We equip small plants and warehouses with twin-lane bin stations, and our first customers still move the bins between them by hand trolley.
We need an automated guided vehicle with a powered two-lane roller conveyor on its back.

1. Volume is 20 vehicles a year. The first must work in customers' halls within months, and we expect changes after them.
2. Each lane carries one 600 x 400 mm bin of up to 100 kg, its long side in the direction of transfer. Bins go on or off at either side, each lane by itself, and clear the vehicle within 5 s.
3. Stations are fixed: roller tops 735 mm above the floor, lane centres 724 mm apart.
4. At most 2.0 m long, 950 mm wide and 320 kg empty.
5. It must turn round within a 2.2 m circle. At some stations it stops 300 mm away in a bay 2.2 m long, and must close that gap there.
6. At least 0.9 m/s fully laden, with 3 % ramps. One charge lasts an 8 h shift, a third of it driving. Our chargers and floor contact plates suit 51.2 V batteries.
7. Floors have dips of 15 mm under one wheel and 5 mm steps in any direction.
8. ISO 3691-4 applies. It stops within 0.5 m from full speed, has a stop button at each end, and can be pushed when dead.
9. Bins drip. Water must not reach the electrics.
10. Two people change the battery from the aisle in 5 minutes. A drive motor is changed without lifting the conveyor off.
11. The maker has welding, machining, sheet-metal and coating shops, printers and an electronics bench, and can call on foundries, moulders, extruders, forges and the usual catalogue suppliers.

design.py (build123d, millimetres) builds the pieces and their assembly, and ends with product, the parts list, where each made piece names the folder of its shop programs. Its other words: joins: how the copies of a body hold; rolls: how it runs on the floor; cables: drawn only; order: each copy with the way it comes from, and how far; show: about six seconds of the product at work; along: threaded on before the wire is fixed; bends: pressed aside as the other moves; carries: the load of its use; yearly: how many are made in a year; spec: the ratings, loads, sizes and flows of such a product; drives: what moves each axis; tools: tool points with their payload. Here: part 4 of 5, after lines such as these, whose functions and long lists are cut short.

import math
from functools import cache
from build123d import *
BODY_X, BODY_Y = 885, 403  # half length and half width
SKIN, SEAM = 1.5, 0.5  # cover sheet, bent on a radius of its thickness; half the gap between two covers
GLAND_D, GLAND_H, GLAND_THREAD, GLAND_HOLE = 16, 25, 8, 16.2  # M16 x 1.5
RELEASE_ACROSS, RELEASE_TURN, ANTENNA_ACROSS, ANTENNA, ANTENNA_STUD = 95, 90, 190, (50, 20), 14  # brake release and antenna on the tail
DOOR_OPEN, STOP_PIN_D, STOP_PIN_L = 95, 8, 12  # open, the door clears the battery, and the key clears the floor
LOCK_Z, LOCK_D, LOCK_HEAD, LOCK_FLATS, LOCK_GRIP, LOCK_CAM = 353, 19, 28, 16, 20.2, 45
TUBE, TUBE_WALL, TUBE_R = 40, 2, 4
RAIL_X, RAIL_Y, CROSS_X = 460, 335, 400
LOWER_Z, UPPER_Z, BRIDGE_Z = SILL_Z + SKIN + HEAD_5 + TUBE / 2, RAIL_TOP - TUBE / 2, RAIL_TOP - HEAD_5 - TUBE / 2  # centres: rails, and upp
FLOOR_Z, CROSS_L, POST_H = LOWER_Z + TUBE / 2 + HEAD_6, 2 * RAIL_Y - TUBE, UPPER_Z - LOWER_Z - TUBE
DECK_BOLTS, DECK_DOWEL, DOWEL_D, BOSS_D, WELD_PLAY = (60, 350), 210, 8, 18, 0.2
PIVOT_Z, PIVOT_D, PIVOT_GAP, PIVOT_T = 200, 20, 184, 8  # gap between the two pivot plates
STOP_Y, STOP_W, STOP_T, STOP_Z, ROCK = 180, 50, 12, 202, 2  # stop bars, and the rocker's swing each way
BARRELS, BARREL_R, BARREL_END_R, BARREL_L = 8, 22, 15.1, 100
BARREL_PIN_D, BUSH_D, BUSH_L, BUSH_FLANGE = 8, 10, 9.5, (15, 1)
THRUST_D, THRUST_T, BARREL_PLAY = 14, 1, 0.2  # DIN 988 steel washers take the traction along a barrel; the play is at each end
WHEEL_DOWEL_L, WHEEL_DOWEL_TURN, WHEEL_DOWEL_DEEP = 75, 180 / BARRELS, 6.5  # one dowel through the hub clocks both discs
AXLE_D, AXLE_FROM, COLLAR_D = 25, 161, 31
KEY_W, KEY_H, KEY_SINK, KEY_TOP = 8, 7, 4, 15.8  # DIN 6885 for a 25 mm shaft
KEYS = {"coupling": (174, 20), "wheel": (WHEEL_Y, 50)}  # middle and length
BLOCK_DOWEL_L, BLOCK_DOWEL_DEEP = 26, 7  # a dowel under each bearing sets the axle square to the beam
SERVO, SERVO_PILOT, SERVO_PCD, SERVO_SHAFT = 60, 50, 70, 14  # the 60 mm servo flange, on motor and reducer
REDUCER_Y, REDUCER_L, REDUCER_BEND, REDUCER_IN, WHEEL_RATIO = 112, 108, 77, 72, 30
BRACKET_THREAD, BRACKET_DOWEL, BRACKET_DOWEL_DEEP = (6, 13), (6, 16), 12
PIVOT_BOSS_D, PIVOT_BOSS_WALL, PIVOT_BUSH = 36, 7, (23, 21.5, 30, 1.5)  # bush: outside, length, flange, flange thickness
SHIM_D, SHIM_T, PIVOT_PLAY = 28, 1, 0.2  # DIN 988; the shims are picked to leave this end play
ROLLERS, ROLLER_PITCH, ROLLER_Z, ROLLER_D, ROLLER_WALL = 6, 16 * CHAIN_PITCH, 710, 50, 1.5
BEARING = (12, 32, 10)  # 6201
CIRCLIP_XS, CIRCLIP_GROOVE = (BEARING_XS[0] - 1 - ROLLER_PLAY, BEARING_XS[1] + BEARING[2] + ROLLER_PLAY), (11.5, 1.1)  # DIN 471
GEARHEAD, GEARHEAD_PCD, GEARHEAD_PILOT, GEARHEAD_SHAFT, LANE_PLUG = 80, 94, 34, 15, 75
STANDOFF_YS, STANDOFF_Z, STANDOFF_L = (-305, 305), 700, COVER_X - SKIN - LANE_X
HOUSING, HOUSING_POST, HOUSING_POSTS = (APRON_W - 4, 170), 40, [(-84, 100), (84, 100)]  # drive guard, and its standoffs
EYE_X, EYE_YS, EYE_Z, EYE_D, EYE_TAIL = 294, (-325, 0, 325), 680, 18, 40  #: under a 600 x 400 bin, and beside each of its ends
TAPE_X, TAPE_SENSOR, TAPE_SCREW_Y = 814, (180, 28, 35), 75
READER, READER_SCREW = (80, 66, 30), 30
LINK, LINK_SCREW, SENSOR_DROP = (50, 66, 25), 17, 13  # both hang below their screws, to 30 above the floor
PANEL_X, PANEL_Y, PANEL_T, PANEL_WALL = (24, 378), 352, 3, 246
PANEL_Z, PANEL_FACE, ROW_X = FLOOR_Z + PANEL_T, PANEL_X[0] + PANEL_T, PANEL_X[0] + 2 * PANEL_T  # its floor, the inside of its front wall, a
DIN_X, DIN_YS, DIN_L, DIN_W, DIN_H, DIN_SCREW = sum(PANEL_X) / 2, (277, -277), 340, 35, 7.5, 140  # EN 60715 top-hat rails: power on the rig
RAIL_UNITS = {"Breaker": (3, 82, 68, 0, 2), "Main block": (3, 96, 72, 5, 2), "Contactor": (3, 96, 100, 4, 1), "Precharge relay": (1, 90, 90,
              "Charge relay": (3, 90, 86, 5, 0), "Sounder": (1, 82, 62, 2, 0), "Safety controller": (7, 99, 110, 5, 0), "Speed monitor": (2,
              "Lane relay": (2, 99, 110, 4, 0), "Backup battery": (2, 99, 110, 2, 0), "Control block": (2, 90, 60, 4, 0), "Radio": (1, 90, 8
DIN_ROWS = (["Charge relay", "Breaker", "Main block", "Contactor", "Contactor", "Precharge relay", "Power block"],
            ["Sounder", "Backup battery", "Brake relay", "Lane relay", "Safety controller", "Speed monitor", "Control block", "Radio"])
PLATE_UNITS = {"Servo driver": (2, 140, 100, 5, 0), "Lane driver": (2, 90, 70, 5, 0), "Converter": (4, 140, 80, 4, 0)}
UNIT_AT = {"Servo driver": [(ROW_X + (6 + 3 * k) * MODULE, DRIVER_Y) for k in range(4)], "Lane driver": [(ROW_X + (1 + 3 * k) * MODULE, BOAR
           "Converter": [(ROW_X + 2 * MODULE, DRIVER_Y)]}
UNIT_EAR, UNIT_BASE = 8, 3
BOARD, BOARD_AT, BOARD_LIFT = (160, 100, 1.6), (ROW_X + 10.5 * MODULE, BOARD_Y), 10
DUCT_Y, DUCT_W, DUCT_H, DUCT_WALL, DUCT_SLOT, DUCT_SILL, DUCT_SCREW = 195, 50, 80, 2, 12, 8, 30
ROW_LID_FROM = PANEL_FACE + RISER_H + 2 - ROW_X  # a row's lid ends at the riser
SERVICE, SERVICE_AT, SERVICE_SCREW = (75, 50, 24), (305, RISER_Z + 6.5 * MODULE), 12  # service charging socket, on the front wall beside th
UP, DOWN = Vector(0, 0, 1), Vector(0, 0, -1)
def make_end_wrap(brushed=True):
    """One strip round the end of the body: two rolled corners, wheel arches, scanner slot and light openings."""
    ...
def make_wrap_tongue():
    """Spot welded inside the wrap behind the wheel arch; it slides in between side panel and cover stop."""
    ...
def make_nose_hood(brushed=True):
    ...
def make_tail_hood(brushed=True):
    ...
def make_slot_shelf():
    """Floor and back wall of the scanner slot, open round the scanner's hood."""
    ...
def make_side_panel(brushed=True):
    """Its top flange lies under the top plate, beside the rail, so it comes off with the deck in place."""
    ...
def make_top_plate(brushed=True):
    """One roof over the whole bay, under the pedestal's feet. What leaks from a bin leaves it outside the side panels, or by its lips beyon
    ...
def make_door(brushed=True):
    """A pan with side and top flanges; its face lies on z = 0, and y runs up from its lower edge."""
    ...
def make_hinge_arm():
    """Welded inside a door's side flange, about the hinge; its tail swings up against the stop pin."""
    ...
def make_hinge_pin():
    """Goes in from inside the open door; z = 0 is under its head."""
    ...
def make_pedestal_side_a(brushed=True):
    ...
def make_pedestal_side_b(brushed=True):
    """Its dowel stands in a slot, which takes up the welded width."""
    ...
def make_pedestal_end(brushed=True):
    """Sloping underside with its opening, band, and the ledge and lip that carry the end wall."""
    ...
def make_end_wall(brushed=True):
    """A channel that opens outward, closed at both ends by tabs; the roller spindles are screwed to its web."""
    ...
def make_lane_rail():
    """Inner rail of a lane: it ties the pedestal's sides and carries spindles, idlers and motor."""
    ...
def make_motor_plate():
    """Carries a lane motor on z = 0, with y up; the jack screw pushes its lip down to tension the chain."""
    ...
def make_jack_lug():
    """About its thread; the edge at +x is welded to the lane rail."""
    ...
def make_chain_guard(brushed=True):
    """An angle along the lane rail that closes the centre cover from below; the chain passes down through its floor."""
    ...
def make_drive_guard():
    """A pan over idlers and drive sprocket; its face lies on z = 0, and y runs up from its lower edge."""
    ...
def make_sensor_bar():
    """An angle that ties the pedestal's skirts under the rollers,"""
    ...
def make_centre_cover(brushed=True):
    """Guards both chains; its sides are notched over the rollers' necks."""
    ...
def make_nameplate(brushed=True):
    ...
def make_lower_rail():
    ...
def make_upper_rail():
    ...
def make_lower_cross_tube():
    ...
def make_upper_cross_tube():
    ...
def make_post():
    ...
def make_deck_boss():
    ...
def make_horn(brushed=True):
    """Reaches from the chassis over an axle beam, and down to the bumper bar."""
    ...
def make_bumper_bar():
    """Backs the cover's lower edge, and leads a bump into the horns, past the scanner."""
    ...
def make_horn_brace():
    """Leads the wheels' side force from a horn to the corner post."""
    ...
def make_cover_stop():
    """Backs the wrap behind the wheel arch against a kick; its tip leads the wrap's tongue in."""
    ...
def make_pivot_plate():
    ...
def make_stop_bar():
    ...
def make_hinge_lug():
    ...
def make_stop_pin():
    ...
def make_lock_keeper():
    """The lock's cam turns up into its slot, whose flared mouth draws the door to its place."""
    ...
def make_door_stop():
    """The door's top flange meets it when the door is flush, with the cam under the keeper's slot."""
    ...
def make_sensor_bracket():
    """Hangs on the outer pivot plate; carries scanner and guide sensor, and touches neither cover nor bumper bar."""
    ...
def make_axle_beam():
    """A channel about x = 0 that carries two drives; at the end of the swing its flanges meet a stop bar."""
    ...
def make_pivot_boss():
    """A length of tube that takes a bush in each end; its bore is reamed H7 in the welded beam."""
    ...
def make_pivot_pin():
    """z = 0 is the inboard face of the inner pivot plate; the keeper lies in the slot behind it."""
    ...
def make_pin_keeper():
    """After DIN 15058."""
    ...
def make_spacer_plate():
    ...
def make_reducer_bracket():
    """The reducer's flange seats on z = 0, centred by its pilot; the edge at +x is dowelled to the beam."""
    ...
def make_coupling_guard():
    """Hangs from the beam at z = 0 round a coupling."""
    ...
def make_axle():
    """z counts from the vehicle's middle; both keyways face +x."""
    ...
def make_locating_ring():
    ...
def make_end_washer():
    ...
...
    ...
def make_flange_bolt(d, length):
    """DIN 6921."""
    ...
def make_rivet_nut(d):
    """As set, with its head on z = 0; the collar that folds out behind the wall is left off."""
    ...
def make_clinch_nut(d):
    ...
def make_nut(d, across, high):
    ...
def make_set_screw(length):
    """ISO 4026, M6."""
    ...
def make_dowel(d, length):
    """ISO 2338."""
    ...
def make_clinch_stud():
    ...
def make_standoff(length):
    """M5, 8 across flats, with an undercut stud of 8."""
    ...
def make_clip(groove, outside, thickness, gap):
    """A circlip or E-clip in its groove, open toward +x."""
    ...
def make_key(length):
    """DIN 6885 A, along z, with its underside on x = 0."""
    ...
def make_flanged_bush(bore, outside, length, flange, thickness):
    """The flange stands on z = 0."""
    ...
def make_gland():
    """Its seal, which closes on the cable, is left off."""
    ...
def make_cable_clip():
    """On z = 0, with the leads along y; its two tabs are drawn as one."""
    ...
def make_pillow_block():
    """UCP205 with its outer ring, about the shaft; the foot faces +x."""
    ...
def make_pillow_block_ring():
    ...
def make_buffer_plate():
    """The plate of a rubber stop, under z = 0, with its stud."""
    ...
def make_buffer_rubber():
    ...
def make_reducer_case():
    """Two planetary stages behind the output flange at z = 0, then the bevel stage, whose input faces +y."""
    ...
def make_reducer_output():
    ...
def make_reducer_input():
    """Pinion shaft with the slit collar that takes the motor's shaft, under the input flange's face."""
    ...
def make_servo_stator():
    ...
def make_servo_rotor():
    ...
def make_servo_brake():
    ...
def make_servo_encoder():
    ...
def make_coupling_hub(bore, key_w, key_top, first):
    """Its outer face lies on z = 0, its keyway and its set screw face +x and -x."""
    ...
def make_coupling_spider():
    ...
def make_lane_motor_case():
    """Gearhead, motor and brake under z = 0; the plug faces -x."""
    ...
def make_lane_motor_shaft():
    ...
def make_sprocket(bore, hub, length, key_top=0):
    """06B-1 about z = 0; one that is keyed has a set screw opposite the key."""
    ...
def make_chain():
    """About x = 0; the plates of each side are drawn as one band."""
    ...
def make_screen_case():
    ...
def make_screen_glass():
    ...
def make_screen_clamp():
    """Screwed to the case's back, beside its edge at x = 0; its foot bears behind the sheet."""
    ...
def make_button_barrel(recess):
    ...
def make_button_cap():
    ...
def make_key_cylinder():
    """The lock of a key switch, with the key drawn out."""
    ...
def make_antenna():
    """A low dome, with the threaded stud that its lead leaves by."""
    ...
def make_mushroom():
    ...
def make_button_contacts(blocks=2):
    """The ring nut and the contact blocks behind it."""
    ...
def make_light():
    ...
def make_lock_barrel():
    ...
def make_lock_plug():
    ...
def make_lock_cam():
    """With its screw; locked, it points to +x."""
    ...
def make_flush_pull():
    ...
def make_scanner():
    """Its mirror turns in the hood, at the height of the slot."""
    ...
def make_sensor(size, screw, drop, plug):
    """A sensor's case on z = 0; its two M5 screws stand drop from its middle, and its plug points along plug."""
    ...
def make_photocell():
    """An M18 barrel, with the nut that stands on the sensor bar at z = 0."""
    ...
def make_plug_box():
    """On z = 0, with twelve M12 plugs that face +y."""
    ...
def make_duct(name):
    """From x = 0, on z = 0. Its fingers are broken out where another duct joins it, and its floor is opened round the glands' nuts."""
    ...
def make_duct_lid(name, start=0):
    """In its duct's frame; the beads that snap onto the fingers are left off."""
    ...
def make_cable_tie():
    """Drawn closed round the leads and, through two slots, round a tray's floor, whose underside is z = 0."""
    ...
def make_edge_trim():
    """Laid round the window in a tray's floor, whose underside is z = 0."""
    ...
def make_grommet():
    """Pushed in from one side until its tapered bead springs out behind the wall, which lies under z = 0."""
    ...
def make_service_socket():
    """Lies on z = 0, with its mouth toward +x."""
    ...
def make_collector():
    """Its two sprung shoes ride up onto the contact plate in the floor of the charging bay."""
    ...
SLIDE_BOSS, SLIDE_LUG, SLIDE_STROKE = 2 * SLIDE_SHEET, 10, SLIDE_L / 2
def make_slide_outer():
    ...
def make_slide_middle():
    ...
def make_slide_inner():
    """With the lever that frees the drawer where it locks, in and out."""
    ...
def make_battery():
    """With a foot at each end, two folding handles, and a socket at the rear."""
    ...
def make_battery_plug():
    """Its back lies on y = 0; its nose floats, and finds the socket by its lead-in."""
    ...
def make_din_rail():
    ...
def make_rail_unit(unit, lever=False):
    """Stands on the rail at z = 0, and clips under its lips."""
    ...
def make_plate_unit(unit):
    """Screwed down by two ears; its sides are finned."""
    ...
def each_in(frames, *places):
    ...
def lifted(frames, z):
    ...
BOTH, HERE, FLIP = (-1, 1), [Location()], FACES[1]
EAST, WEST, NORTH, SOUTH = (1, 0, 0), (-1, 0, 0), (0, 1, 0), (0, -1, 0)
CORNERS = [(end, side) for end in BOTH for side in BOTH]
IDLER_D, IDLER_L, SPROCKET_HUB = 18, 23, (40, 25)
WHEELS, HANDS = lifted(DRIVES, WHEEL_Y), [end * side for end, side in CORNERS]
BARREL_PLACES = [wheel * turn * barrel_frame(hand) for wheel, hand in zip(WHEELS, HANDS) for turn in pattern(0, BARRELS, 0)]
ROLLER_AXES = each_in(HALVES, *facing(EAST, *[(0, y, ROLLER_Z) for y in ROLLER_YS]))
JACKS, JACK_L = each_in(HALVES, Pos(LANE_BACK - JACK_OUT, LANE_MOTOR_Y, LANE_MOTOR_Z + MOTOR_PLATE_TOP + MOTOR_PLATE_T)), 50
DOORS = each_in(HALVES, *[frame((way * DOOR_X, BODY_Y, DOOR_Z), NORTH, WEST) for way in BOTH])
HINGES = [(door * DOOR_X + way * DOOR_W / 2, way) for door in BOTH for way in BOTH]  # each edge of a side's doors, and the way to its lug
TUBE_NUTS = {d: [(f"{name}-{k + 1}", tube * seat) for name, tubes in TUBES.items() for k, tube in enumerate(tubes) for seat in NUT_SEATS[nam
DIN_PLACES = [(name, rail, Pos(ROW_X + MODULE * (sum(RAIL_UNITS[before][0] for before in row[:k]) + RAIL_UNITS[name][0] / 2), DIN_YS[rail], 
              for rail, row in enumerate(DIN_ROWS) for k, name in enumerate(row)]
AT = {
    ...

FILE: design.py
    "Plate gland": each_in(lifted(GLAND_SEATS, -PANEL_T), FLIP),
    "Plate gland nut": GLAND_SEATS,
    "Grommet": GROMMET_SEATS,
    **DUCT_PLACES, **{f"{name} lid": places for name, places in DUCT_PLACES.items()},
    "Duct screw": lifted(DUCT_SEATS, DUCT_WALL),
    "Service socket": [on_wall(*SERVICE_AT)],
    "Socket screw": lifted(SERVICE_SEATS, SERVICE[2]),
    "DIN rail": [Pos(DIN_X, y, PANEL_Z) for y in DIN_YS],
    "DIN rail screw": [Pos(*at, PANEL_Z + 1) for at in DIN_SCREWS],
    **{unit: [place for name, _, place in DIN_PLACES if name == unit] for unit in RAIL_UNITS},
    **{unit: [Pos(*at, PANEL_Z) for at in places] for unit, places in UNIT_AT.items()},
    "Unit screw": [Pos(*at, PANEL_Z + UNIT_BASE) for at in UNIT_SCREWS],
    "Board standoff": [Pos(*at, FLOOR_Z) for at in BOARD_POSTS],
    "Controller board": [Pos(*BOARD_AT, FLOOR_Z + BOARD_LIFT)],
    "Board screw": [Pos(*at, FLOOR_Z + BOARD_LIFT + BOARD[2]) for at in BOARD_POSTS],
    "Board cover": [Pos(*BOARD_AT, PANEL_Z)],
    "Board cover screw": lifted(BOARD_COVER_SEATS, SKIN),
}

if __name__ == "__main__":
    lower_rail = make_lower_rail()
    upper_rail = make_upper_rail()
    lower_cross_tube = make_lower_cross_tube()
    upper_cross_tube = make_upper_cross_tube()
    post = make_post()
    deck_boss = make_deck_boss()
    horn = make_horn()
    pivot_plate = make_pivot_plate()
    bumper_bar = make_bumper_bar()
    stop_bar = make_stop_bar()
    horn_brace = make_horn_brace()
    cover_stop = make_cover_stop()
    hinge_lug = make_hinge_lug()
    stop_pin = make_stop_pin()
    rivet_nut_m5 = make_rivet_nut(5)
    rivet_nut_m6 = make_rivet_nut(6)
    lock_keeper = make_lock_keeper()
    door_stop = make_door_stop()
    axle_beam = make_axle_beam()
    pivot_boss = make_pivot_boss()
    pivot_bush = make_flanged_bush(PIVOT_D, *PIVOT_BUSH)
    pivot_shim = ring(SHIM_D, PIVOT_D + 0.1, SHIM_T)
    pivot_pin = make_pivot_pin()
    pin_keeper = make_pin_keeper()
    keeper_screw = make_cap_screw(6, 12)
    lock_bolt = make_hex_bolt(8, 80)
    beam_nut = make_nut(8, 13, 6.8)
    setting_nut = make_nut(8, 13, 6.8)
    stop_bar_nut = make_nut(8, 13, 9.2)
    buffer_plate = make_buffer_plate()
    buffer_rubber = make_buffer_rubber()
    buffer_nut = make_nut(8, 13, 9.2)
    servo_stator = make_servo_stator()
    servo_rotor = make_servo_rotor()
    servo_brake = make_servo_brake()
    servo_encoder = make_servo_encoder()
    motor_screw = make_cap_screw(5, 20)
    reducer_case = make_reducer_case()
    reducer_input = make_reducer_input()
    clamp_screw = make_cap_screw(4, 12)
    reducer_output = make_reducer_output()
    reducer_bracket = make_reducer_bracket()
    reducer_screw = make_flange_bolt(5, 25)
    bracket_screw = make_cap_screw(6, 16)
    bracket_dowel = make_dowel(*BRACKET_DOWEL)
    coupling_hub_14 = make_coupling_hub(SERVO_SHAFT, 5, 9.3, 0)
    coupling_spider = make_coupling_spider()
    coupling_hub_25 = make_coupling_hub(AXLE_D, KEY_W, KEY_TOP, 60)
    coupling_screw = make_set_screw(12)
    coupling_guard = make_coupling_guard()
    coupling_guard_screw = make_button_screw(5, 8)
    axle = make_axle()
    coupling_key = make_key(KEYS["coupling"][1])
    wheel_key = make_key(KEYS["wheel"][1])
    pillow_block = make_pillow_block()
    pillow_block_ring = make_pillow_block_ring()
    grub_screw = make_set_screw(5)
    spacer_plate = make_spacer_plate()
    block_bolt = make_flange_bolt(10, 50)
    block_nut = make_nut(10, 16, 11.4)
    block_dowel = make_dowel(DOWEL_D, BLOCK_DOWEL_L)
    locating_ring = make_locating_ring()
    end_washer = make_end_washer()
    end_bolt = make_hex_bolt(10, 25)
    wheel_hub = make_wheel_hub()
    wheel_dowel = make_dowel(DOWEL_D, WHEEL_DOWEL_L)
    wheel_disc_a = make_wheel_disc_a()
    wheel_disc_b = make_wheel_disc_b()
    hub_screw = make_button_screw(6, 25)
    barrel_core = make_barrel_core()
    barrel_tyre = make_barrel_tyre()
    barrel_pin = make_barrel_pin()
    barrel_bush = make_flanged_bush(BARREL_PIN_D, BUSH_D, BUSH_L, *BUSH_FLANGE)
    thrust_washer = ring(THRUST_D, BARREL_PIN_D + 0.1, THRUST_T)
    barrel_screw = make_collar_screw()
    pedestal_side_a = make_pedestal_side_a()
    pedestal_side_b = make_pedestal_side_b()
    pedestal_end = make_pedestal_end()
    lane_rail = make_lane_rail()
    end_wall = make_end_wall()
    chain_guard = make_chain_guard()
    sensor_bar = make_sensor_bar()
    wall_screw = make_button_screw(8, 16)
    wall_nut = make_nut(8, 13, 9.2)
    deck_dowel = make_dowel(DOWEL_D, 50)
    deck_bolt = make_flange_bolt(10, 20)
    roller_tube = make_roller_tube()
    idle_cup = make_idle_cup()
    sprocket_head = make_sprocket_head()
    roller_spindle = make_roller_spindle()
    bearing_inner_ring = ring(18.4, BEARING[0], BEARING[2])
    bearing_outer_ring = ring(BEARING[1], 18.5, BEARING[2])
    circlip = make_clip(CIRCLIP_GROOVE[0], 15.2, 1, 3.3)
    rail_screw = make_cap_screw(8, 16)
    spindle_screw = make_button_screw(8, 16)
    lane_motor = make_lane_motor_case()
    lane_motor_shaft = make_lane_motor_shaft()
    lane_motor_screw = make_flange_bolt(6, 12)
    motor_plate = make_motor_plate()
    motor_plate_bolt = make_flange_bolt(6, 12)
    motor_plate_nut = make_clinch_nut(6)
    jack_lug = make_jack_lug()
    jack_nut = make_nut(8, 13, 6.8)
    jack_screw = make_hex_bolt(8, JACK_L)
    drive_sprocket = make_sprocket(GEARHEAD_SHAFT, *SPROCKET_HUB, 9.8)
    sprocket_screw = make_set_screw(12)
    idler_sprocket = make_sprocket(IDLER_D + 0.1, 40, 11)
    idler_sleeve = ring(IDLER_D, 10.1, IDLER_L)
    idler_bolt = make_hex_bolt(10, 40)
    idler_nut = make_nut(10, 16, 11.4)
    chain = make_chain()
    chain_guide = make_chain_guide()
    guide_screw = make_cap_screw(4, 16)
    photocell = make_photocell()
    photocell_nut = make_nut(EYE_D, 24, 4)
    cover_standoff = make_standoff(STANDOFF_L)
    guard_standoff = make_standoff(HOUSING_POST)
    standoff_nut = make_nut(5, 8, 4.7)
    drive_guard = make_drive_guard()
    drive_guard_screw = make_button_screw(5, 8)
    centre_cover = make_centre_cover()
    cover_screw = make_button_screw(5, 8)
    nameplate = make_nameplate()
    side_panel = make_side_panel()
    panel_screw = make_button_screw(5, 12)
    foot_nut = make_clinch_nut(5)
    foot_screw = make_button_screw(5, 10)
    top_plate = make_top_plate()
    cable_gland = make_gland()
    gland_nut = make_nut(GLAND_D, 22, 5)
    door_pan = make_door()
    flush_pull = make_flush_pull()
    lock_barrel = make_lock_barrel()
    lock_plug = make_lock_plug()
    lock_cam = make_lock_cam()
    lock_nut = make_nut(LOCK_D, 22, 3)
    hinge_arm = make_hinge_arm()
    hinge_pin = make_hinge_pin()
    hinge_clip = make_clip(5, 11, 0.7, 4.1)
    wrap_tongue = make_wrap_tongue()
    end_wrap = make_end_wrap()
    nose_hood = make_nose_hood()
    tail_hood = make_tail_hood()
    slot_shelf = make_slot_shelf()
    hood_screw = make_button_screw(5, 16)
    lip_screw = make_button_screw(5, 8)
    light = make_light()
    light_stud = make_clinch_stud()
    light_nut = make_nut(4, 7, 5)
    screen_case = make_screen_case()
    screen_glass = make_screen_glass()
    screen_clamp = make_screen_clamp()
    screen_screw = make_cap_screw(4, 8)
    stop_barrel = make_button_barrel(22)
    stop_mushroom = make_mushroom()
    stop_contacts = make_button_contacts(3)
    start_barrel = make_button_barrel(22)
    start_cap = make_button_cap()
    start_contacts = make_button_contacts()
    halt_barrel = make_button_barrel(22)
    halt_cap = make_button_cap()
    halt_contacts = make_button_contacts()
    release_barrel = make_button_barrel(22.3)
    release_lock = make_key_cylinder()
    release_contacts = make_button_contacts()
    antenna = make_antenna()
    antenna_nut = make_nut(GLAND_D, 22, 5)
    sensor_bracket = make_sensor_bracket()
    sensor_bracket_screw = make_cap_screw(6, 12)
    scanner = make_scanner()
    scanner_screw = make_button_screw(5, 12)
    tape_sensor = make_sensor(TAPE_SENSOR, TAPE_SCREW_Y, 0, EAST)
    tape_sensor_screw = make_cap_screw(5, 40)
    tag_reader = make_sensor(READER, READER_SCREW, SENSOR_DROP, NORTH)
    charging_collector = make_collector()
    reader_screw = make_cap_screw(5, 40)
    optical_link = make_sensor(LINK, LINK_SCREW, SENSOR_DROP, NORTH)
    link_screw = make_cap_screw(5, 35)
    plug_box = make_plug_box()
    box_screw = make_cap_screw(6, 40)
    cable_clip = make_cable_clip()
    clip_screw = make_button_screw(4, 10)
    cable_tray = make_cable_tray()
    cable_tray_screw = make_button_screw(5, 12)
    edge_trim = make_edge_trim()
    cable_tie = make_cable_tie()
    battery_rail = make_battery_rail()
    battery_rail_screw = make_cap_screw(6, 20)
    slide_outer = make_slide_outer()
    slide_middle = make_slide_middle()
    slide_inner = make_slide_inner()
    slide_screw = make_button_screw(5, 8)
    battery_tray = make_battery_tray()
    tray_screw = make_button_screw(5, 8)
    tray_nut = make_clinch_nut(6)
    battery = make_battery()
    battery_screw = make_cap_screw(6, 10)
    plug_bracket = make_plug_bracket()
    battery_plug = make_battery_plug()
    plug_screw = make_button_screw(5, 12)
    electrical_plate = make_electrical_plate()
    plate_screw = make_cap_screw(6, 16)
    plate_nut = make_clinch_nut(4)
    plate_gland = make_gland()
    plate_gland_nut = make_nut(GLAND_D, 22, 5)
    grommet = make_grommet()
    row_duct = make_duct("Row duct")

    row_duct_lid = make_duct_lid("Row duct", ROW_LID_FROM)
    middle_duct = make_duct("Middle duct")
    middle_duct_lid = make_duct_lid("Middle duct")
    cross_duct = make_duct("Cross duct")
    cross_duct_lid = make_duct_lid("Cross duct")
    riser_duct = make_duct("Riser duct")
    riser_duct_lid = make_duct_lid("Riser duct")
    duct_screw = make_button_screw(4, 8)
    service_socket = make_service_socket()
    socket_screw = make_cap_screw(4, 30)
    din_rail = make_din_rail()
    din_rail_screw = make_button_screw(4, 8)
    breaker = make_rail_unit(RAIL_UNITS["Breaker"], lever=True)
    main_block = make_rail_unit(RAIL_UNITS["Main block"])
    contactor = make_rail_unit(RAIL_UNITS["Contactor"])
    precharge_relay = make_rail_unit(RAIL_UNITS["Precharge relay"])
    power_block = make_rail_unit(RAIL_UNITS["Power block"])
    charge_relay = make_rail_unit(RAIL_UNITS["Charge relay"])
    safety_controller = make_rail_unit(RAIL_UNITS["Safety controller"])
    speed_monitor = make_rail_unit(RAIL_UNITS["Speed monitor"])
    brake_relay = make_rail_unit(RAIL_UNITS["Brake relay"])
    lane_relay = make_rail_unit(RAIL_UNITS["Lane relay"])
    backup_battery = make_rail_unit(RAIL_UNITS["Backup battery"])
    control_block = make_rail_unit(RAIL_UNITS["Control block"])
    radio = make_rail_unit(RAIL_UNITS["Radio"])
    sounder = make_rail_unit(RAIL_UNITS["Sounder"])
    servo_driver = make_plate_unit(PLATE_UNITS["Servo driver"])
    lane_driver = make_plate_unit(PLATE_UNITS["Lane driver"])
    converter = make_plate_unit(PLATE_UNITS["Converter"])
    unit_screw = make_cap_screw(4, 10)
    board_standoff = ring(4.2, 3, BOARD_LIFT)
    controller_board = make_controller_board()
    board_screw = make_cap_screw(3, 6)
    board_cover = make_board_cover()
    board_cover_screw = make_button_screw(4, 8)

    assembly = Compound(children=[
        *[place * lower_rail for place in AT["Lower rail"]],  # Lower rail
        *[place * upper_rail for place in AT["Upper rail"]],  # Upper rail
        *[place * lower_cross_tube for place in AT["Lower cross tube"]],  # Lower cross tube
        *[place * upper_cross_tube for place in AT["Upper cross tube"]],  # Upper cross tube
        *[place * post for place in AT["Post"]],  # Post
        *[place * deck_boss for place in AT["Deck boss"]],  # Deck boss
        *[place * horn for place in AT["Horn"]],  # Horn
        *[place * pivot_plate for place in AT["Pivot plate"]],  # Pivot plate
        *[place * bumper_bar for place in AT["Bumper bar"]],  # Bumper bar
        *[place * stop_bar for place in AT["Stop bar"]],  # Stop bar
        *[place * horn_brace for place in AT["Horn brace"]],  # Horn brace
        *[place * cover_stop for place in AT["Cover stop"]],  # Cover stop
        *[place * hinge_lug for place in AT["Hinge lug"]],  # Hinge lug
        *[place * stop_pin for place in AT["Stop pin"]],  # Stop pin
        *[place * rivet_nut_m5 for place in AT["Rivet nut M5"]],  # Rivet nut M5
        *[place * rivet_nut_m6 for place in AT["Rivet nut M6"]],  # Rivet nut M6
        *[place * lock_keeper for place in AT["Lock keeper"]],  # Lock keeper
        *[place * door_stop for place in AT["Door stop"]],  # Door stop
        *[place * axle_beam for place in AT["Axle beam"]],  # Axle beam
        *[place * pivot_boss for place in AT["Pivot boss"]],  # Pivot boss
        *[place * pivot_bush for place in AT["Pivot bush"]],  # Pivot bush
        *[place * pivot_shim for place in AT["Pivot shim"]],  # Pivot shim
        *[place * pivot_pin for place in AT["Pivot pin"]],  # Pivot pin
        *[place * pin_keeper for place in AT["Pin keeper"]],  # Pin keeper
        *[place * keeper_screw for place in AT["Keeper screw"]],  # Keeper screw
        *[place * lock_bolt for place in AT["Lock bolt"]],  # Lock bolt
        *[place * beam_nut for place in AT["Beam nut"]],  # Beam nut
        *[place * setting_nut for place in AT["Setting nut"]],  # Setting nut
        *[place * stop_bar_nut for place in AT["Stop bar nut"]],  # Stop bar nut
        *[place * buffer_plate for place in AT["Buffer plate"]],  # Buffer plate
        *[place * buffer_rubber for place in AT["Buffer rubber"]],  # Buffer rubber
        *[place * buffer_nut for place in AT["Buffer nut"]],  # Buffer nut
        *[place * servo_stator for place in AT["Servo stator"]],  # Servo stator
        *[place * servo_rotor for place in AT["Servo rotor"]],  # Servo rotor
        *[place * servo_brake for place in AT["Servo brake"]],  # Servo brake
        *[place * servo_encoder for place in AT["Servo encoder"]],  # Servo encoder
        *[place * motor_screw for place in AT["Motor screw"]],  # Motor screw
        *[place * reducer_case for place in AT["Reducer case"]],  # Reducer case
        *[place * reducer_input for place in AT["Reducer input"]],  # Reducer input
        *[place * clamp_screw for place in AT["Clamp screw"]],  # Clamp screw
        *[place * reducer_output for place in AT["Reducer output"]],  # Reducer output
        *[place * reducer_bracket for place in AT["Reducer bracket"]],  # Reducer bracket
        *[place * reducer_screw for place in AT["Reducer screw"]],  # Reducer screw
        *[place * bracket_screw for place in AT["Bracket screw"]],  # Bracket screw
        *[place * bracket_dowel for place in AT["Bracket dowel"]],  # Bracket dowel
        *[place * coupling_hub_14 for place in AT["Coupling hub 14"]],  # Coupling hub 14
        *[place * coupling_spider for place in AT["Coupling spider"]],  # Coupling spider
        *[place * coupling_hub_25 for place in AT["Coupling hub 25"]],  # Coupling hub 25
        *[place * coupling_screw for place in AT["Coupling screw"]],  # Coupling screw
        *[place * coupling_guard for place in AT["Coupling guard"]],  # Coupling guard
        *[place * coupling_guard_screw for place in AT["Coupling guard screw"]],  # Coupling guard screw
        *[place * axle for place in AT["Axle"]],  # Axle
        *[place * coupling_key for place in AT["Coupling key"]],  # Coupling key
        *[place * wheel_key for place in AT["Wheel key"]],  # Wheel key
        *[place * pillow_block for place in AT["Pillow block"]],  # Pillow block
        *[place * pillow_block_ring for place in AT["Pillow block ring"]],  # Pillow block ring
        *[place * grub_screw for place in AT["Grub screw"]],  # Grub screw
        *[place * spacer_plate for place in AT["Spacer plate"]],  # Spacer plate
        *[place * block_bolt for place in AT["Block bolt"]],  # Block bolt
        *[place * block_nut for place in AT["Block nut"]],  # Block nut
        *[place * block_dowel for place in AT["Block dowel"]],  # Block dowel
        *[place * locating_ring for place in AT["Locating ring"]],  # Locating ring
        *[place * end_washer for place in AT["End washer"]],  # End washer
        *[place * end_bolt for place in AT["End bolt"]],  # End bolt
        *[place * wheel_hub for place in AT["Wheel hub"]],  # Wheel hub
        *[place * wheel_dowel for place in AT["Wheel dowel"]],  # Wheel dowel
        *[place * wheel_disc_a for place in AT["Wheel disc A"]],  # Wheel disc A
        *[place * wheel_disc_b for place in AT["Wheel disc B"]],  # Wheel disc B
        *[place * hub_screw for place in AT["Hub screw"]],  # Hub screw
        *[place * barrel_core for place in AT["Barrel core"]],  # Barrel core
        *[place * barrel_tyre for place in AT["Barrel tyre"]],  # Barrel tyre
        *[place * barrel_pin for place in AT["Barrel pin"]],  # Barrel pin
        *[place * barrel_bush for place in AT["Barrel bush"]],  # Barrel bush
        *[place * thrust_washer for place in AT["Thrust washer"]],  # Thrust washer
        *[place * barrel_screw for place in AT["Barrel screw"]],  # Barrel screw
        *[place * pedestal_side_a for place in AT["Pedestal side A"]],  # Pedestal side A
        *[place * pedestal_side_b for place in AT["Pedestal side B"]],  # Pedestal side B
        *[place * pedestal_end for place in AT["Pedestal end"]],  # Pedestal end
        *[place * lane_rail for place in AT["Lane rail"]],  # Lane rail
        *[place * end_wall for place in AT["End wall"]],  # End wall
        *[place * chain_guard for place in AT["Chain guard"]],  # Chain guard
        *[place * sensor_bar for place in AT["Sensor bar"]],  # Sensor bar
        *[place * wall_screw for place in AT["Wall screw"]],  # Wall screw
        *[place * wall_nut for place in AT["Wall nut"]],  # Wall nut
        *[place * deck_dowel for place in AT["Deck dowel"]],  # Deck dowel
        *[place * deck_bolt for place in AT["Deck bolt"]],  # Deck bolt
        *[place * roller_tube for place in AT["Roller tube"]],  # Roller tube
        *[place * idle_cup for place in AT["Idle cup"]],  # Idle cup
        *[place * sprocket_head for place in AT["Sprocket head"]],  # Sprocket head
        *[place * roller_spindle for place in AT["Roller spindle"]],  # Roller spindle
        *[place * bearing_inner_ring for place in AT["Bearing inner ring"]],  # Bearing inner ring
        *[place * bearing_outer_ring for place in AT["Bearing outer ring"]],  # Bearing outer ring
        *[place * circlip for place in AT["Circlip"]],  # Circlip
        *[place * rail_screw for place in AT["Rail screw"]],  # Rail screw
        *[place * spindle_screw for place in AT["Spindle screw"]],  # Spindle screw
        *[place * lane_motor for place in AT["Lane motor"]],  # Lane motor
        *[place * lane_motor_shaft for place in AT["Lane motor shaft"]],  # Lane motor shaft
        *[place * lane_motor_screw for place in AT["Lane motor screw"]],  # Lane motor screw
        *[place * motor_plate for place in AT["Motor plate"]],  # Motor plate
        *[place * motor_plate_bolt for place in AT["Motor plate bolt"]],  # Motor plate bolt
        *[place * motor_plate_nut for place in AT["Motor plate nut"]],  # Motor plate nut
        *[place * jack_lug for place in AT["Jack lug"]],  # Jack lug
        *[place * jack_nut for place in AT["Jack nut"]],  # Jack nut
        *[place * jack_screw for place in AT["Jack screw"]],  # Jack screw
        *[place * drive_sprocket for place in AT["Drive sprocket"]],  # Drive sprocket
        *[place * sprocket_screw for place in AT["Sprocket screw"]],  # Sprocket screw
        *[place * idler_sprocket for place in AT["Idler sprocket"]],  # Idler sprocket
        *[place * idler_sleeve for place in AT["Idler sleeve"]],  # Idler sleeve
        *[place * idler_bolt for place in AT["Idler bolt"]],  # Idler bolt
        *[place * idler_nut for place in AT["Idler nut"]],  # Idler nut
        *[place * chain for place in AT["Chain"]],  # Chain
        *[place * chain_guide for place in AT["Chain guide"]],  # Chain guide
        *[place * guide_screw for place in AT["Guide screw"]],  # Guide screw
        *[place * photocell for place in AT["Photocell"]],  # Photocell
        *[place * photocell_nut for place in AT["Photocell nut"]],  # Photocell nut
        *[place * cover_standoff for place in AT["Cover standoff"]],  # Cover standoff
        *[place * guard_standoff for place in AT["Guard standoff"]],  # Guard standoff
        *[place * standoff_nut for place in AT["Standoff nut"]],  # Standoff nut
        *[place * drive_guard for place in AT["Drive guard"]],  # Drive guard
        *[place * drive_guard_screw for place in AT["Drive guard screw"]],  # Drive guard screw
        *[place * centre_cover for place in AT["Centre cover"]],  # Centre cover
        *[place * cover_screw for place in AT["Cover screw"]],  # Cover screw
        *[place * nameplate for place in AT["Nameplate"]],  # Nameplate
        *[place * side_panel for place in AT["Side panel"]],  # Side panel
        *[place * panel_screw for place in AT["Panel screw"]],  # Panel screw
        *[place * foot_nut for place in AT["Foot nut"]],  # Foot nut
        *[place * foot_screw for place in AT["Foot screw"]],  # Foot screw
        *[place * top_plate for place in AT["Top plate"]],  # Top plate
        *[place * cable_gland for place in AT["Cable gland"]],  # Cable gland
        *[place * gland_nut for place in AT["Gland nut"]],  # Gland nut
        *[place * door_pan for place in AT["Door"]],  # Door
        *[place * flush_pull for place in AT["Flush pull"]],  # Flush pull
        *[place * lock_barrel for place in AT["Lock barrel"]],  # Lock barrel
        *[place * lock_plug for place in AT["Lock plug"]],  # Lock plug
        *[place * lock_cam for place in AT["Lock cam"]],  # Lock cam
        *[place * lock_nut for place in AT["Lock nut"]],  # Lock nut
        *[place * hinge_arm for place in AT["Hinge arm"]],  # Hinge arm
        *[place * hinge_pin for place in AT["Hinge pin"]],  # Hinge pin
        *[place * hinge_clip for place in AT["Hinge clip"]],  # Hinge clip
        *[place * wrap_tongue for place in AT["Wrap tongue"]],  # Wrap tongue
        *[place * end_wrap for place in AT["End wrap"]],  # End wrap
        *[place * nose_hood for place in AT["Nose hood"]],  # Nose hood
        *[place * tail_hood for place in AT["Tail hood"]],  # Tail hood
        *[place * slot_shelf for place in AT["Slot shelf"]],  # Slot shelf
        *[place * hood_screw for place in AT["Hood screw"]],  # Hood screw
        *[place * lip_screw for place in AT["Lip screw"]],  # Lip screw
        *[place * light for place in AT["Light"]],  # Light
        *[place * light_stud for place in AT["Light stud"]],  # Light stud
        *[place * light_nut for place in AT["Light nut"]],  # Light nut
        *[place * screen_case for place in AT["Screen case"]],  # Screen case
        *[place * screen_glass for place in AT["Screen glass"]],  # Screen glass
        *[place * screen_clamp for place in AT["Screen clamp"]],  # Screen clamp
        *[place * screen_screw for place in AT["Screen screw"]],  # Screen screw
        *[place * stop_barrel for place in AT["Stop barrel"]],  # Stop barrel
        *[place * stop_mushroom for place in AT["Stop mushroom"]],  # Stop mushroom
        *[place * stop_contacts for place in AT["Stop contacts"]],  # Stop contacts
        *[place * start_barrel for place in AT["Start barrel"]],  # Start barrel
        *[place * start_cap for place in AT["Start cap"]],  # Start cap
        *[place * start_contacts for place in AT["Start contacts"]],  # Start contacts
        *[place * halt_barrel for place in AT["Halt barrel"]],  # Halt barrel
        *[place * halt_cap for place in AT["Halt cap"]],  # Halt cap
        *[place * halt_contacts for place in AT["Halt contacts"]],  # Halt contacts
        *[place * release_barrel for place in AT["Release barrel"]],  # Release barrel
        *[place * release_lock for place in AT["Release lock"]],  # Release lock
        *[place * release_contacts for place in AT["Release contacts"]],  # Release contacts
        *[place * antenna for place in AT["Antenna"]],  # Antenna
        *[place * antenna_nut for place in AT["Antenna nut"]],  # Antenna nut
        *[place * sensor_bracket for place in AT["Sensor bracket"]],  # Sensor bracket
        *[place * sensor_bracket_screw for place in AT["Sensor bracket screw"]],  # Sensor bracket screw
        *[place * scanner for place in AT["Scanner"]],  # Scanner
        *[place * scanner_screw for place in AT["Scanner screw"]],  # Scanner screw
        *[place * tape_sensor for place in AT["Tape sensor"]],  # Tape sensor
        *[place * tape_sensor_screw for place in AT["Tape sensor screw"]],  # Tape sensor screw
        *[place * tag_reader for place in AT["Tag reader"]],  # Tag reader
        *[place * charging_collector for place in AT["Charging collector"]],  # Charging collector
        *[place * reader_screw for place in AT["Reader screw"]],  # Reader screw
        *[place * optical_link for place in AT["Optical link"]],  # Optical link
        *[place * link_screw for place in AT["Link screw"]],  # Link screw
        *[place * plug_box for place in AT["Plug box"]],  # Plug box
        *[place * box_screw for place in AT["Box screw"]],  # Box screw
        *[place * cable_clip for place in AT["Cable clip"]],  # Cable clip
        *[place * clip_screw for place in AT["Clip screw"]],  # Clip screw
        *[place * cable_tray for place in AT["Cable tray"]],  # Cable tray
        *[place * cable_tray_screw for place in AT["Cable tray screw"]],  # Cable tray screw
        *[place * edge_trim for place in AT["Edge trim"]],  # Edge trim
        *[place * cable_tie for place in AT["Cable tie"]],  # Cable tie
        *[place * battery_rail for place in AT["Battery rail"]],  # Battery rail
        *[place * battery_rail_screw for place in AT["Battery rail screw"]],  # Battery rail screw
        *[place * slide_outer for place in AT["Slide outer"]],  # Slide outer
        *[place * slide_middle for place in AT["Slide middle"]],  # Slide middle
        *[place * slide_inner for place in AT["Slide inner"]],  # Slide inner
        *[place * slide_screw for place in AT["Slide screw"]],  # Slide screw
        *[place * battery_tray for place in AT["Battery tray"]],  # Battery tray
        *[place * tray_screw for place in AT["Tray screw"]],  # Tray screw
        *[place * tray_nut for place in AT["Tray nut"]],  # Tray nut
        *[place * battery for place in AT["Battery"]],  # Battery
        *[place * battery_screw for place in AT["Battery screw"]],  # Battery screw
        *[place * plug_bracket for place in AT["Plug bracket"]],  # Plug bracket
        *[place * battery_plug for place in AT["Battery plug"]],  # Battery plug
        *[place * plug_screw for place in AT["Plug screw"]],  # Plug screw
        *[place * electrical_plate for place in AT["Electrical plate"]],  # Electrical plate
        *[place * plate_screw for place in AT["Plate screw"]],  # Plate screw
        *[place * plate_nut for place in AT["Plate nut"]],  # Plate nut
        *[place * plate_gland for place in AT["Plate gland"]],  # Plate gland
        *[place * plate_gland_nut for place in AT["Plate gland nut"]],  # Plate gland nut
        *[place * grommet for place in AT["Grommet"]],  # Grommet
        *[place * row_duct for place in AT["Row duct"]],  # Row duct
        *[place * row_duct_lid for place in AT["Row duct lid"]],  # Row duct lid
        *[place * middle_duct for place in AT["Middle duct"]],  # Middle duct
        *[place * middle_duct_lid for place in AT["Middle duct lid"]],  # Middle duct lid
        *[place * cross_duct for place in AT["Cross duct"]],  # Cross duct
        *[place * cross_duct_lid for place in AT["Cross duct lid"]],  # Cross duct lid
        *[place * riser_duct for place in AT["Riser duct"]],  # Riser duct
        *[place * riser_duct_lid for place in AT["Riser duct lid"]],  # Riser duct lid
        *[place * duct_screw for place in AT["Duct screw"]],  # Duct screw
        *[place * service_socket for place in AT["Service socket"]],  # Service socket
        *[place * socket_screw for place in AT["Socket screw"]],  # Socket screw
        *[place * din_rail for place in AT["DIN rail"]],  # DIN rail
        *[place * din_rail_screw for place in AT["DIN rail screw"]],  # DIN rail screw
        *[place * breaker for place in AT["Breaker"]],  # Breaker
        *[place * main_block for place in AT["Main block"]],  # Main block
        *[place * contactor for place in AT["Contactor"]],  # Contactor
        *[place * precharge_relay for place in AT["Precharge relay"]],  # Precharge relay
        *[place * power_block for place in AT["Power block"]],  # Power block
        *[place * charge_relay for place in AT["Charge relay"]],  # Charge relay
        *[place * safety_controller for place in AT["Safety controller"]],  # Safety controller
        *[place * speed_monitor for place in AT["Speed monitor"]],  # Speed monitor
        *[place * brake_relay for place in AT["Brake relay"]],  # Brake relay
        *[place * lane_relay for place in AT["Lane relay"]],  # Lane relay
        *[place * backup_battery for place in AT["Backup battery"]],  # Backup battery
        *[place * control_block for place in AT["Control block"]],  # Control block
        *[place * radio for place in AT["Radio"]],  # Radio
        *[place * sounder for place in AT["Sounder"]],  # Sounder
        *[place * servo_driver for place in AT["Servo driver"]],  # Servo driver
        *[place * lane_driver for place in AT["Lane driver"]],  # Lane driver
        *[place * converter for place in AT["Converter"]],  # Converter
        *[place * unit_screw for place in AT["Unit screw"]],  # Unit screw
        *[place * board_standoff for place in AT["Board standoff"]],  # Board standoff
        *[place * controller_board for place in AT["Controller board"]],  # Controller board
        *[place * board_screw for place in AT["Board screw"]],  # Board screw
        *[place * board_cover for place in AT["Board cover"]],  # Board cover
        *[place * board_cover_screw for place in AT["Board cover screw"]],  # Board cover screw
    ])


# ======== Names of copies
def each(piece, part=0, parts=1):
    """The names of a piece's copies, or of one of so many equal shares of them."""
    count = len(AT[piece]) // parts
    return [f"{piece}-{part * count + k + 1}" for k in range(count)]


def all_of(pieces, part=0, parts=1):
    return [copy for piece in pieces for copy in each(piece, part, parts)]


def disc_of(wheel):
    """A wheel's hand of disc, and which pair of those is its own."""
    return ("Wheel disc A" if HANDS[wheel] > 0 else "Wheel disc B"), HANDS[:wheel].count(HANDS[wheel]), 2


PLACE = {copy: place for piece, places in AT.items() for copy, place in zip(each(piece), places)}
WHEEL_NAMES, LANE_NAMES = ["front left wheel", "front right wheel", "rear left wheel", "rear right wheel"], ["front lane", "rear lane"]
SERVO_PARTS, REDUCER_PARTS = ["Servo stator", "Servo rotor", "Servo brake", "Servo encoder"], ["Reducer case", "Reducer input", "Reducer output"]
ALL_BARRELS, ALL_ROLLERS = len(BARREL_PLACES), len(ROLLER_AXES)


def point(copy, at=(0, 0, 0)):
    return (PLACE[copy] * Pos(at)).position


def way_of(copy, way=UP):
    """A direction in a copy's own frame, as the vehicle sees it."""
    return point(copy, way) - point(copy)


def listed(vector):
    return [round(value, 4) + 0.0 for value in vector]


# ======== What moves
def hinge(name, on, copy, way=UP, **more):
    return {"name": name, "type": "hinge", "on": on, "moves": name, "at": listed(point(copy)), "axis": listed(way_of(copy, way) if way else NORTH), **more}


def mechanism():
    beam = all_of(["Axle beam", "Pivot boss", "Pivot bush", "Servo stator", "Servo brake", "Servo encoder", "Motor screw", "Reducer case", "Reducer bracket", "Reducer screw",
                   "Bracket screw", "Bracket dowel", "Pillow block", "Spacer plate", "Block bolt", "Block nut", "Block dowel", "Coupling guard", "Coupling guard screw"], 1, 2)
    bodies, couples = {"frame": [], "rocker": beam}, []
    joints = [hinge("rocker", "frame", "Pivot boss-2", range=[-ROCK, ROCK])]
    stops = [{"joint": "rocker", "at": side * ROCK, "between": ["Axle beam-2", bar]} for side, bar in zip(BOTH, each("Stop bar", 1, 2))]
    for k, name in enumerate(WHEEL_NAMES):
        carrier, rotor = ("frame", "rocker")[k // 2], name.replace("wheel", "rotor")
        bodies[name] = each(*disc_of(k)) + all_of(["Reducer output", "Coupling hub 14", "Coupling spider", "Coupling hub 25", "Coupling screw", "Axle", "Coupling key", "Wheel key", "Pillow block ring",
                                                   "Grub screw", "Locating ring", "End washer", "End bolt", "Wheel hub", "Wheel dowel", "Hub screw", "Barrel pin", "Thrust washer", "Barrel screw"], k, 4)
        bodies[rotor] = all_of(["Servo rotor", "Reducer input", "Clamp screw"], k, 4)
        joints += [hinge(name, carrier, f"Wheel hub-{k + 1}", None), hinge(rotor, carrier, f"Servo rotor-{k + 1}")]
        couples.append({"follows": rotor, "drive": name, "ratio": WHEEL_RATIO * CORNERS[k][1], "between": all_of(["Reducer input", "Reducer output"], k, 4), "unit": True})
    for k in range(ALL_BARRELS):
        bodies[f"barrel {k + 1}"] = all_of(["Barrel core", "Barrel tyre", "Barrel bush"], k, ALL_BARRELS)
        joints.append(hinge(f"barrel {k + 1}", WHEEL_NAMES[k // BARRELS], f"Barrel core-{k + 1}"))
    for k, name in enumerate(LANE_NAMES):
        bodies[name] = all_of(["Lane motor shaft", "Drive sprocket", "Sprocket screw"], k, 2)
        joints.append(hinge(name, "frame", f"Drive sprocket-{k + 1}"))
        for wheel in each("Sprocket head", k, 2) + each("Idler sprocket", k, 2):
            number, idler = int(wheel.split("-")[1]), wheel.startswith("Idler")
            follower = f"idler {number}" if idler else f"roller {number}"
            bodies[follower] = [wheel] if idler else all_of(["Roller tube", "Idle cup", "Sprocket head", "Bearing outer ring"], number - 1, ALL_ROLLERS)
            joints.append(hinge(follower, "frame", wheel))
            couples.append({"follows": follower, "drive": name, "between": [wheel, f"Drive sprocket-{k + 1}"], "belt": f"Chain-{k + 1}", "crossed": idler})
    for k in range(len(DOORS)):
        door, lock = f"door {k + 1}", f"lock {k + 1}"
        bodies[door], bodies[lock] = all_of(["Door", "Hinge arm", "Flush pull", "Lock barrel", "Lock nut"], k, 4), all_of(["Lock plug", "Lock cam"], k, 4)
        joints += [hinge(door, "frame", f"Hinge pin-{2 * k + 1}", range=[0, DOOR_OPEN], after={lock: 90}, holds_by=[f"Lock cam-{k + 1}", f"Lock keeper-{k + 1}"]),
                   hinge(lock, door, f"Lock plug-{k + 1}", range=[0, 90], holds_by=[f"Lock plug-{k + 1}", f"Lock barrel-{k + 1}"])]
        stops += [{"joint": door, "at": 0, "between": [f"Door-{k + 1}", f"Door stop-{k + 1}"]},
                  {"joint": door, "at": DOOR_OPEN, "between": [f"Hinge arm-{2 * k + 1}", f"Stop pin-{2 * k + 1}"]}]
    # The brake release is held turned by its key; its own spring turns it back, and only there does the key come out
    bodies["brake release"] = each("Release lock")
    joints.append(hinge("brake release", "frame", "Release lock-1", range=[-RELEASE_TURN, 0], holds_by=["Release lock-1", "Release barrel-1"]))
    # The drawer rides on the middle member of one slide, and takes that of the other along
    drawer, door_open = all_of(["Slide inner", "Battery tray", "Tray screw", "Tray nut", "Battery", "Battery screw"]), {"lock 2": 90, "door 2": DOOR_OPEN}
    for name, on, copies, track, after in (("battery slide 1", "frame", ["Slide middle-1"], "Slide outer-1", door_open),
                                           ("battery slide 2", "frame", ["Slide middle-2"], "Slide outer-2", {**door_open, "battery slide 1": SLIDE_STROKE}),
                                           ("battery drawer", "battery slide 1", drawer, "Slide middle-1", door_open)):
        bodies[name], pair = copies, [copies[0], track]
        joints.append({"name": name, "type": "slide", "on": on, "moves": name, "at": listed(point(track)), "axis": list(SOUTH), "range": [0, SLIDE_STROKE], "after": after, "holds_by": pair})
        stops += [{"joint": name, "at": end, "between": pair} for end in (0, SLIDE_STROKE)]
    return {"bodies": bodies, "joints": joints, "stops": stops, "couples": couples}


def nearest(piece, copy, at):
    """The copy of a piece that stands nearest to a point of another copy."""
    return min(each(piece), key=lambda other: (point(other) - point(copy, at)).length)


def joined(first, second, how, groups):
    """In each of so many groups, every copy of the first piece is joined to every copy of the second."""
    return [[a, b, how] for k in range(groups) for a in each(first, k, groups) for b in each(second, k, groups)]


JOINS = [
    # Chassis, beams and pedestal: MIG fillets
    *joined("Lower cross tube", "Lower rail", "weld", 1), *joined("Upper cross tube", "Upper rail", "weld", 1),
    *joined("Post", "Lower rail", "weld", 2), *joined("Post", "Upper rail", "weld", 2), *joined("Deck boss", "Upper rail", "weld", 2),
    *joined("Horn", "Lower cross tube", "weld", 2), *joined("Horn", "Upper cross tube", "weld", 2),
    *joined("Pivot plate", "Horn", "weld", 2), *joined("Bumper bar", "Horn", "weld", 2), *joined("Stop bar", "Pivot plate", "weld", 2),
    *joined("Horn brace", "Horn", "weld", 4), *[[copy, nearest("Post", copy, (CROSS_X, RAIL_Y, 0)), "weld"] for copy in each("Horn brace")],
    *[[copy, nearest("Lower rail", copy, (0, RAIL_Y, 0)), "weld"] for copy in each("Cover stop")],
    *joined("Hinge lug", "Lower rail", "weld", 2), *joined("Stop pin", "Hinge lug", "weld", 2 * len(HINGES)), *joined("Lock keeper", "Upper rail", "weld", 2),
    *joined("Door stop", "Upper rail", "weld", 2), *joined("Pivot boss", "Axle beam", "weld", 2),
    *[join for side in ("Pedestal side A", "Pedestal side B") for tie in ("Pedestal end", "Lane rail", "Sensor bar") for join in joined(tie, side, "weld", 2)],
    *joined("Chain guard", "Lane rail", "weld", 2), *joined("Jack lug", "Lane rail", "weld", 2),
    # Covers: TIG seams ground flush, stitches inside, and spot welds on the tongues
    ["Nose hood-1", "End wrap-1", "weld"], ["Tail hood-1", "End wrap-2", "weld"], *joined("Slot shelf", "End wrap", "weld", 2),
    *joined("Wrap tongue", "End wrap", "weld", 2), *joined("Hinge arm", "Door", "weld", len(DOORS)),
    # Rivet nuts fold out behind the tube's wall, and clinch parts make the sheet flow into a groove
    *[[f"Rivet nut M{d}-{k + 1}", tube, "crimp"] for d, nuts in TUBE_NUTS.items() for k, (tube, _) in enumerate(nuts)],
    *joined("Light stud", "End wrap", "press", 2), *[[nut, f"Pedestal side {'AB'[k % 2]}-{k // 2 + 1}", "press"] for k in range(4) for nut in each("Foot nut", k, 4)],
    *joined("Plate nut", "Electrical plate", "press", 1), *joined("Board standoff", "Electrical plate", "press", 1),
    *joined("Motor plate nut", "Lane rail", "press", 2), *joined("Tray nut", "Battery tray", "press", 1),
    # Dowels and bushes are sold oversize for an H7 hole, and are drawn at its size
    *joined("Deck dowel", "Upper rail", "press", 2), *joined("Pivot bush", "Pivot boss", "press", 2), *joined("Barrel bush", "Barrel core", "press", ALL_BARRELS),
    *joined("Wheel dowel", "Wheel hub", "press", 4), *joined("Block dowel", "Spacer plate", "press", 4), *joined("Bracket dowel", "Reducer bracket", "press", 4),
    # The cups' spigots are knurled
    *joined("Idle cup", "Roller tube", "press", ALL_ROLLERS), *joined("Sprocket head", "Roller tube", "press", ALL_ROLLERS),
    *[[bearing, f"{cup}-{k + 1}", "press"] for k in range(ALL_ROLLERS) for bearing, cup in zip(each("Bearing outer ring", k, ALL_ROLLERS), ("Sprocket head", "Idle cup"))],
    *joined("Servo rotor", "Reducer input", "clamp", 4), *joined("Barrel tyre", "Barrel core", "overmould", ALL_BARRELS),
    *joined("Circlip", "Roller spindle", "snap", ALL_ROLLERS), *joined("Flush pull", "Door", "snap", 4),
    *[[copy, f"DIN rail-{rail + 1}", "snap"] for rail, row in enumerate(DIN_ROWS) for copy in all_of(dict.fromkeys(row))],
    *joined("Grommet", "Electrical plate", "snap", 1), *joined("Edge trim", "Cable tray", "snap", 2), *joined("Cable tie", "Cable tray", "tie", 2),
    # The top plate is bedded in polyurethane sealant, laid in one bead along rails and cross tubes and round every bolt and dowel
    *joined("Top plate", "Upper rail", "glue", 1),
    # The nameplate is taped on; buffer and screen come bonded from their makers, the rubber by vulcanising
    ["Nameplate-1", "Centre cover-1", "glue"], *joined("Buffer rubber", "Buffer plate", "glue", 2), ["Screen glass-1", "Screen case-1", "glue"],
]


# ======== Order of assembly
def put(piece, way, travel, part=0, parts=1):
    """Steps for a piece's copies, which come from that way in their own frames; those from one side go in together."""
    sides = {}
    for copy in each(piece, part, parts):
        sides.setdefault(tuple(listed(way_of(copy, way))), []).append(copy)
    return [{"put": copies, "from": list(side), "travel": travel} for side, copies in sides.items()]


def put_round(copies, *moves):
    """Steps for copies that reach their place round a corner; the moves lead out from it, and each copy takes them in its half of the vehicle."""
    return [{"put": [copy], "path": [listed(Vector(x * math.copysign(1, point(copy).X), y * math.copysign(1, point(copy).Y), z)) for x, y, z in moves]} for copy in copies]


def put_unit(pieces, way, travel, part=0, parts=1):
    """One step for the parts of a bought unit; the way is in the first one's frame."""
    copies = all_of(pieces, part, parts)
    return {"put": copies, "from": listed(way_of(copies[0], way)), "travel": travel}


def first(pieces, part=0, parts=1):
    return {"put": all_of(pieces, part, parts)}


def built(name, steps, copy, way, travel):
    """A group that is built aside, and then comes from that way in the frame of the copy named, its own or another."""
    return [{"group": name, "steps": steps}, {"put": [f"@{name}"], "from": listed(way_of(copy, way)), "travel": travel}]


UNDER_BRIDGE = (0, 0, -20), (-60, 0, 0), (0, 0, 120)  # the way to the underside of an upper cross tube


def rivet_nuts():
    nuts = all_of(["Rivet nut M5", "Rivet nut M6"])
    hanging = [nut for nut in nuts if LOWER_Z + TUBE < point(nut).Z < BRIDGE_Z]
    return [*put_round(hanging, *UNDER_BRIDGE), *[{"put": [nut], "from": listed(way_of(nut)), "travel": 15} for nut in nuts if nut not in hanging]]


def drive_line(k):
    block, screw = ["Pillow block", "Pillow block ring"], "Coupling screw"
    axle = [first(["Axle"], k, 4), put_unit(block, DOWN, 70, 2 * k, 8), put_unit(block, UP, 150, 2 * k + 1, 8), *put("Grub screw", UP, 10, k, 4),
            *put("Coupling key", EAST, 10, k, 4), *put("Coupling hub 25", UP, 30, k, 4), *put(screw, UP, 25, 2 * k + 1, 8)]
    steps = [first(REDUCER_PARTS, k, 4), put_unit(SERVO_PARTS, DOWN, 40, k, 4), *put("Motor screw", UP, 25, k, 4), *put("Clamp screw", UP, 45, k, 4),
             *put("Reducer bracket", UP, 45, k, 4), *put("Reducer screw", UP, 30, k, 4),
             *put("Coupling hub 14", UP, 30, k, 4), *put(screw, UP, 25, 2 * k, 8), *put("Coupling spider", UP, 20, k, 4),
             *built(f"axle {k + 1}", axle, f"Axle-{k + 1}", UP, 20)]
    return built(f"drive {k + 1}", steps, f"Axle-{k + 1}", WEST, 60)


def beam(k):
    # The front beam is locked by two bolts, whose nuts are run up to the stop bars wherever these lie
    posts = [] if k else [*put("Lock bolt", UP, 85), *put("Beam nut", UP, 80), *put("Setting nut", DOWN, 45)]
    steps = [first(["Axle beam"], k, 2), *put("Pivot boss", UP, 190, k, 2), *put("Pivot bush", UP, 25, k, 2), *posts,
             *put("Spacer plate", DOWN, 20, k, 2), *put("Block dowel", DOWN, 30, k, 2), *drive_line(2 * k), *drive_line(2 * k + 1), *put("Bracket dowel", DOWN, 20, k, 2),
             *put("Block bolt", UP, 55, k, 2), *put("Block nut", UP, 20, k, 2), *put("Bracket screw", UP, 20, k, 2),
             *put("Coupling guard", DOWN, 100, k, 2), *put("Coupling guard screw", UP, 15, k, 2)]
    return built(f"beam {k + 1}", steps, f"Axle beam-{k + 1}", DOWN, 190)


def wheel(k):
    steps = [first(["Wheel hub"], k, 4), *put("Wheel dowel", UP, 80, k, 4), *put(disc_of(k)[0], UP, 20, *disc_of(k)[1:]), *put("Hub screw", UP, 30, k, 4)]
    for n in range(k * BARRELS, (k + 1) * BARRELS):
        share = (n, ALL_BARRELS)
        barrel = [first(["Barrel core"], *share), *put("Barrel tyre", UP, 110, *share),
                  *put("Barrel bush", UP, 15, *share)]
        steps += [*built(f"barrel set {n + 1}", barrel, f"Barrel core-{n + 1}", EAST, 50), *put("Thrust washer", EAST, 30, *share), *put("Barrel pin", UP, 125, *share), *put("Barrel screw", UP, 15, *share)]
    return built(f"wheel set {k + 1}", steps, f"Wheel hub-{k + 1}", UP, 110)


def roller(n):
    bearing, share = ["Bearing inner ring", "Bearing outer ring"], (n, ALL_ROLLERS)
    steps = [first(["Roller tube"], *share), *put("Sprocket head", DOWN, 25, *share), *put("Idle cup", DOWN, 25, *share),
             put_unit(bearing, DOWN, 15, 2 * n, 2 * ALL_ROLLERS), put_unit(bearing, UP, 15, 2 * n + 1, 2 * ALL_ROLLERS),
             *put("Roller spindle", UP, 530, *share), *put("Circlip", DOWN, 10, 2 * n, 2 * ALL_ROLLERS), *put("Circlip", UP, 10, 2 * n + 1, 2 * ALL_ROLLERS)]
    return built(f"roller set {n + 1}", steps, "Top plate-1", UP, 80)

def lane(k):
    idlers = [{"put": all_of(["Idler sprocket", "Idler sleeve"], 2 * k + n, 4), "from": listed(DOWN), "travel": 60} for n in range(2)]
    motor = [first(["Motor plate"], k, 2), put_unit(["Lane motor", "Lane motor shaft"], DOWN, 50, k, 2), *put("Lane motor screw", UP, 20, k, 2),
             *built(f"sprocket {k + 1}", [first(["Drive sprocket"], k, 2), *put("Sprocket screw", UP, 20, k, 2)], f"Drive sprocket-{k + 1}", UP, 30)]
    steps = [first(["Pedestal end"], k, 2), *put("Pedestal side A", NORTH, 80, k, 2), *put("Pedestal side B", SOUTH, 80, k, 2),
             *put("Foot nut", UP, 10, k, 2),  # pressed into the sides before they are welded
             *put("Sensor bar", WEST, 320, k, 2), *put("Lane rail", WEST, 100, k, 2), *put("Chain guard", UP, 120, k, 2), *put("Jack lug", WEST, 20, k, 2), *put("Motor plate nut", UP, 10, k, 2),
             *idlers, *put("Idler bolt", UP, 45, k, 2), *put("Idler nut", UP, 20, k, 2),
             *built(f"lane drive {k + 1}", motor, f"Motor plate-{k + 1}", DOWN, 50), *put("Motor plate bolt", UP, 20, k, 2), *put("Jack nut", UP, 15, k, 2), *put("Jack screw", UP, 55, k, 2),
             *put("Photocell", UP, 45, k, 2), *put_round(each("Photocell nut", k, 2), (0, 0, -70), (0, -100, 0), (0, 0, -250)),
             *put("Cover standoff", UP, 15, k, 2), *put("Guard standoff", UP, 15, k, 2), *put("Standoff nut", UP, 15, k, 2),
             *put("End wall", EAST, 50, k, 2), *put("Wall screw", UP, 40, k, 2), *put("Wall nut", UP, 15, k, 2),
             *[step for n in range(k * ROLLERS, (k + 1) * ROLLERS) for step in roller(n)], *put("Rail screw", UP, 20, k, 2), *put("Spindle screw", UP, 40, k, 2),
             {"put": each("Chain", k, 2), "in_place": "wound"},  # laid round the sprockets and closed by its connecting link
             *put("Chain guide", UP, 20, k, 2), *put("Guide screw", UP, 20, k, 2), *put("Drive guard", UP, 60, k, 2), *put("Drive guard screw", UP, 15, k, 2)]
    return built(f"deck {k + 1}", steps, "Top plate-1", UP, 60)


def door(k):
    arms = [{"put": each("Hinge arm", k, 4), "from": listed(way_of(f"Door-{k + 1}", DOWN)), "travel": 30}]
    steps = [first(["Door"], k, 4), *arms, *put("Flush pull", UP, 25, k, 4), put_unit(["Lock barrel", "Lock plug"], UP, 25, k, 4), *put("Lock nut", UP, 25, k, 4), *put("Lock cam", DOWN, 10, k, 4)]
    return [{"group": f"door set {k + 1}", "steps": steps}, {"put": [f"@door set {k + 1}"], "path": [[0, 0, -20], listed(way_of(f"Door-{k + 1}") * 50)]}]


def button(name, head, part=0, parts=1):
    return [put_unit([f"{name} barrel", f"{name} {head}"], UP, 20, part, parts), *put(f"{name} contacts", DOWN, 15, part, parts)]


def end_cover(k):
    if k:
        controls = [*button("Release", "lock"), *put("Antenna", UP, 20), *put("Antenna nut", UP, 20)]
    else:
        controls = [put_unit(["Screen case", "Screen glass"], UP, 40), *button("Start", "cap"), *button("Halt", "cap"),
                    *put_round(all_of(["Screen clamp", "Screen screw"]), (-23, 0, -25), (-400, 0, 20))]
    steps = [first(["End wrap"], k, 2), *put("Light stud", DOWN, 15, k, 2), *put("Wrap tongue", UP, 10, k, 2), *put("Slot shelf", WEST, 100, k, 2), *put(("Nose hood", "Tail hood")[k], UP, 30),
             *put("Light", DOWN, 20, k, 2), *put("Light nut", UP, 15, k, 2), *button("Stop", "mushroom", k, 2), *controls]
    return built(f"end cover {k + 1}", steps, f"End wrap-{k + 1}", EAST, 490)


def sensors(k):
    steps = [first(["Sensor bracket"], k, 2), *put("Scanner", EAST, 120, k, 2), *put("Scanner screw", UP, 15, k, 2), *put("Tape sensor", UP, 20, k, 2), *put("Tape sensor screw", UP, 45, k, 2)]
    return [{"group": f"sensors {k + 1}", "steps": steps}, {"put": [f"@sensors {k + 1}"], "path": [[8 * BOTH[k], 0, 0], [0, 0, 250]]}]


def battery_drawer():
    slides = [put_unit(["Slide outer", "Slide middle", "Slide inner"], SOUTH, 20, k, 2) for k in range(2)]
    drawer = [first(["Battery tray"]), *put("Tray nut", UP, 10), *slides, *put("Tray screw", UP, 15), *put("Battery rail", WEST, 60), *put("Slide screw", UP, 15),
              *put("Battery", UP, 80), *put("Battery screw", UP, 15)]
    plug = [first(["Plug bracket"]), *put("Battery plug", SOUTH, 20), *put("Plug screw", UP, 15)]
    return [{"group": "drawer", "steps": drawer}, {"put": ["@drawer"], "path": [[0, 0, 5], [0, -2 * BODY_Y, 0]]},
            *built("plug", plug, "Plug bracket-1", NORTH, 120), *put_round(each("Battery rail screw"), (0, 0, 90), (0, 100, 0))]
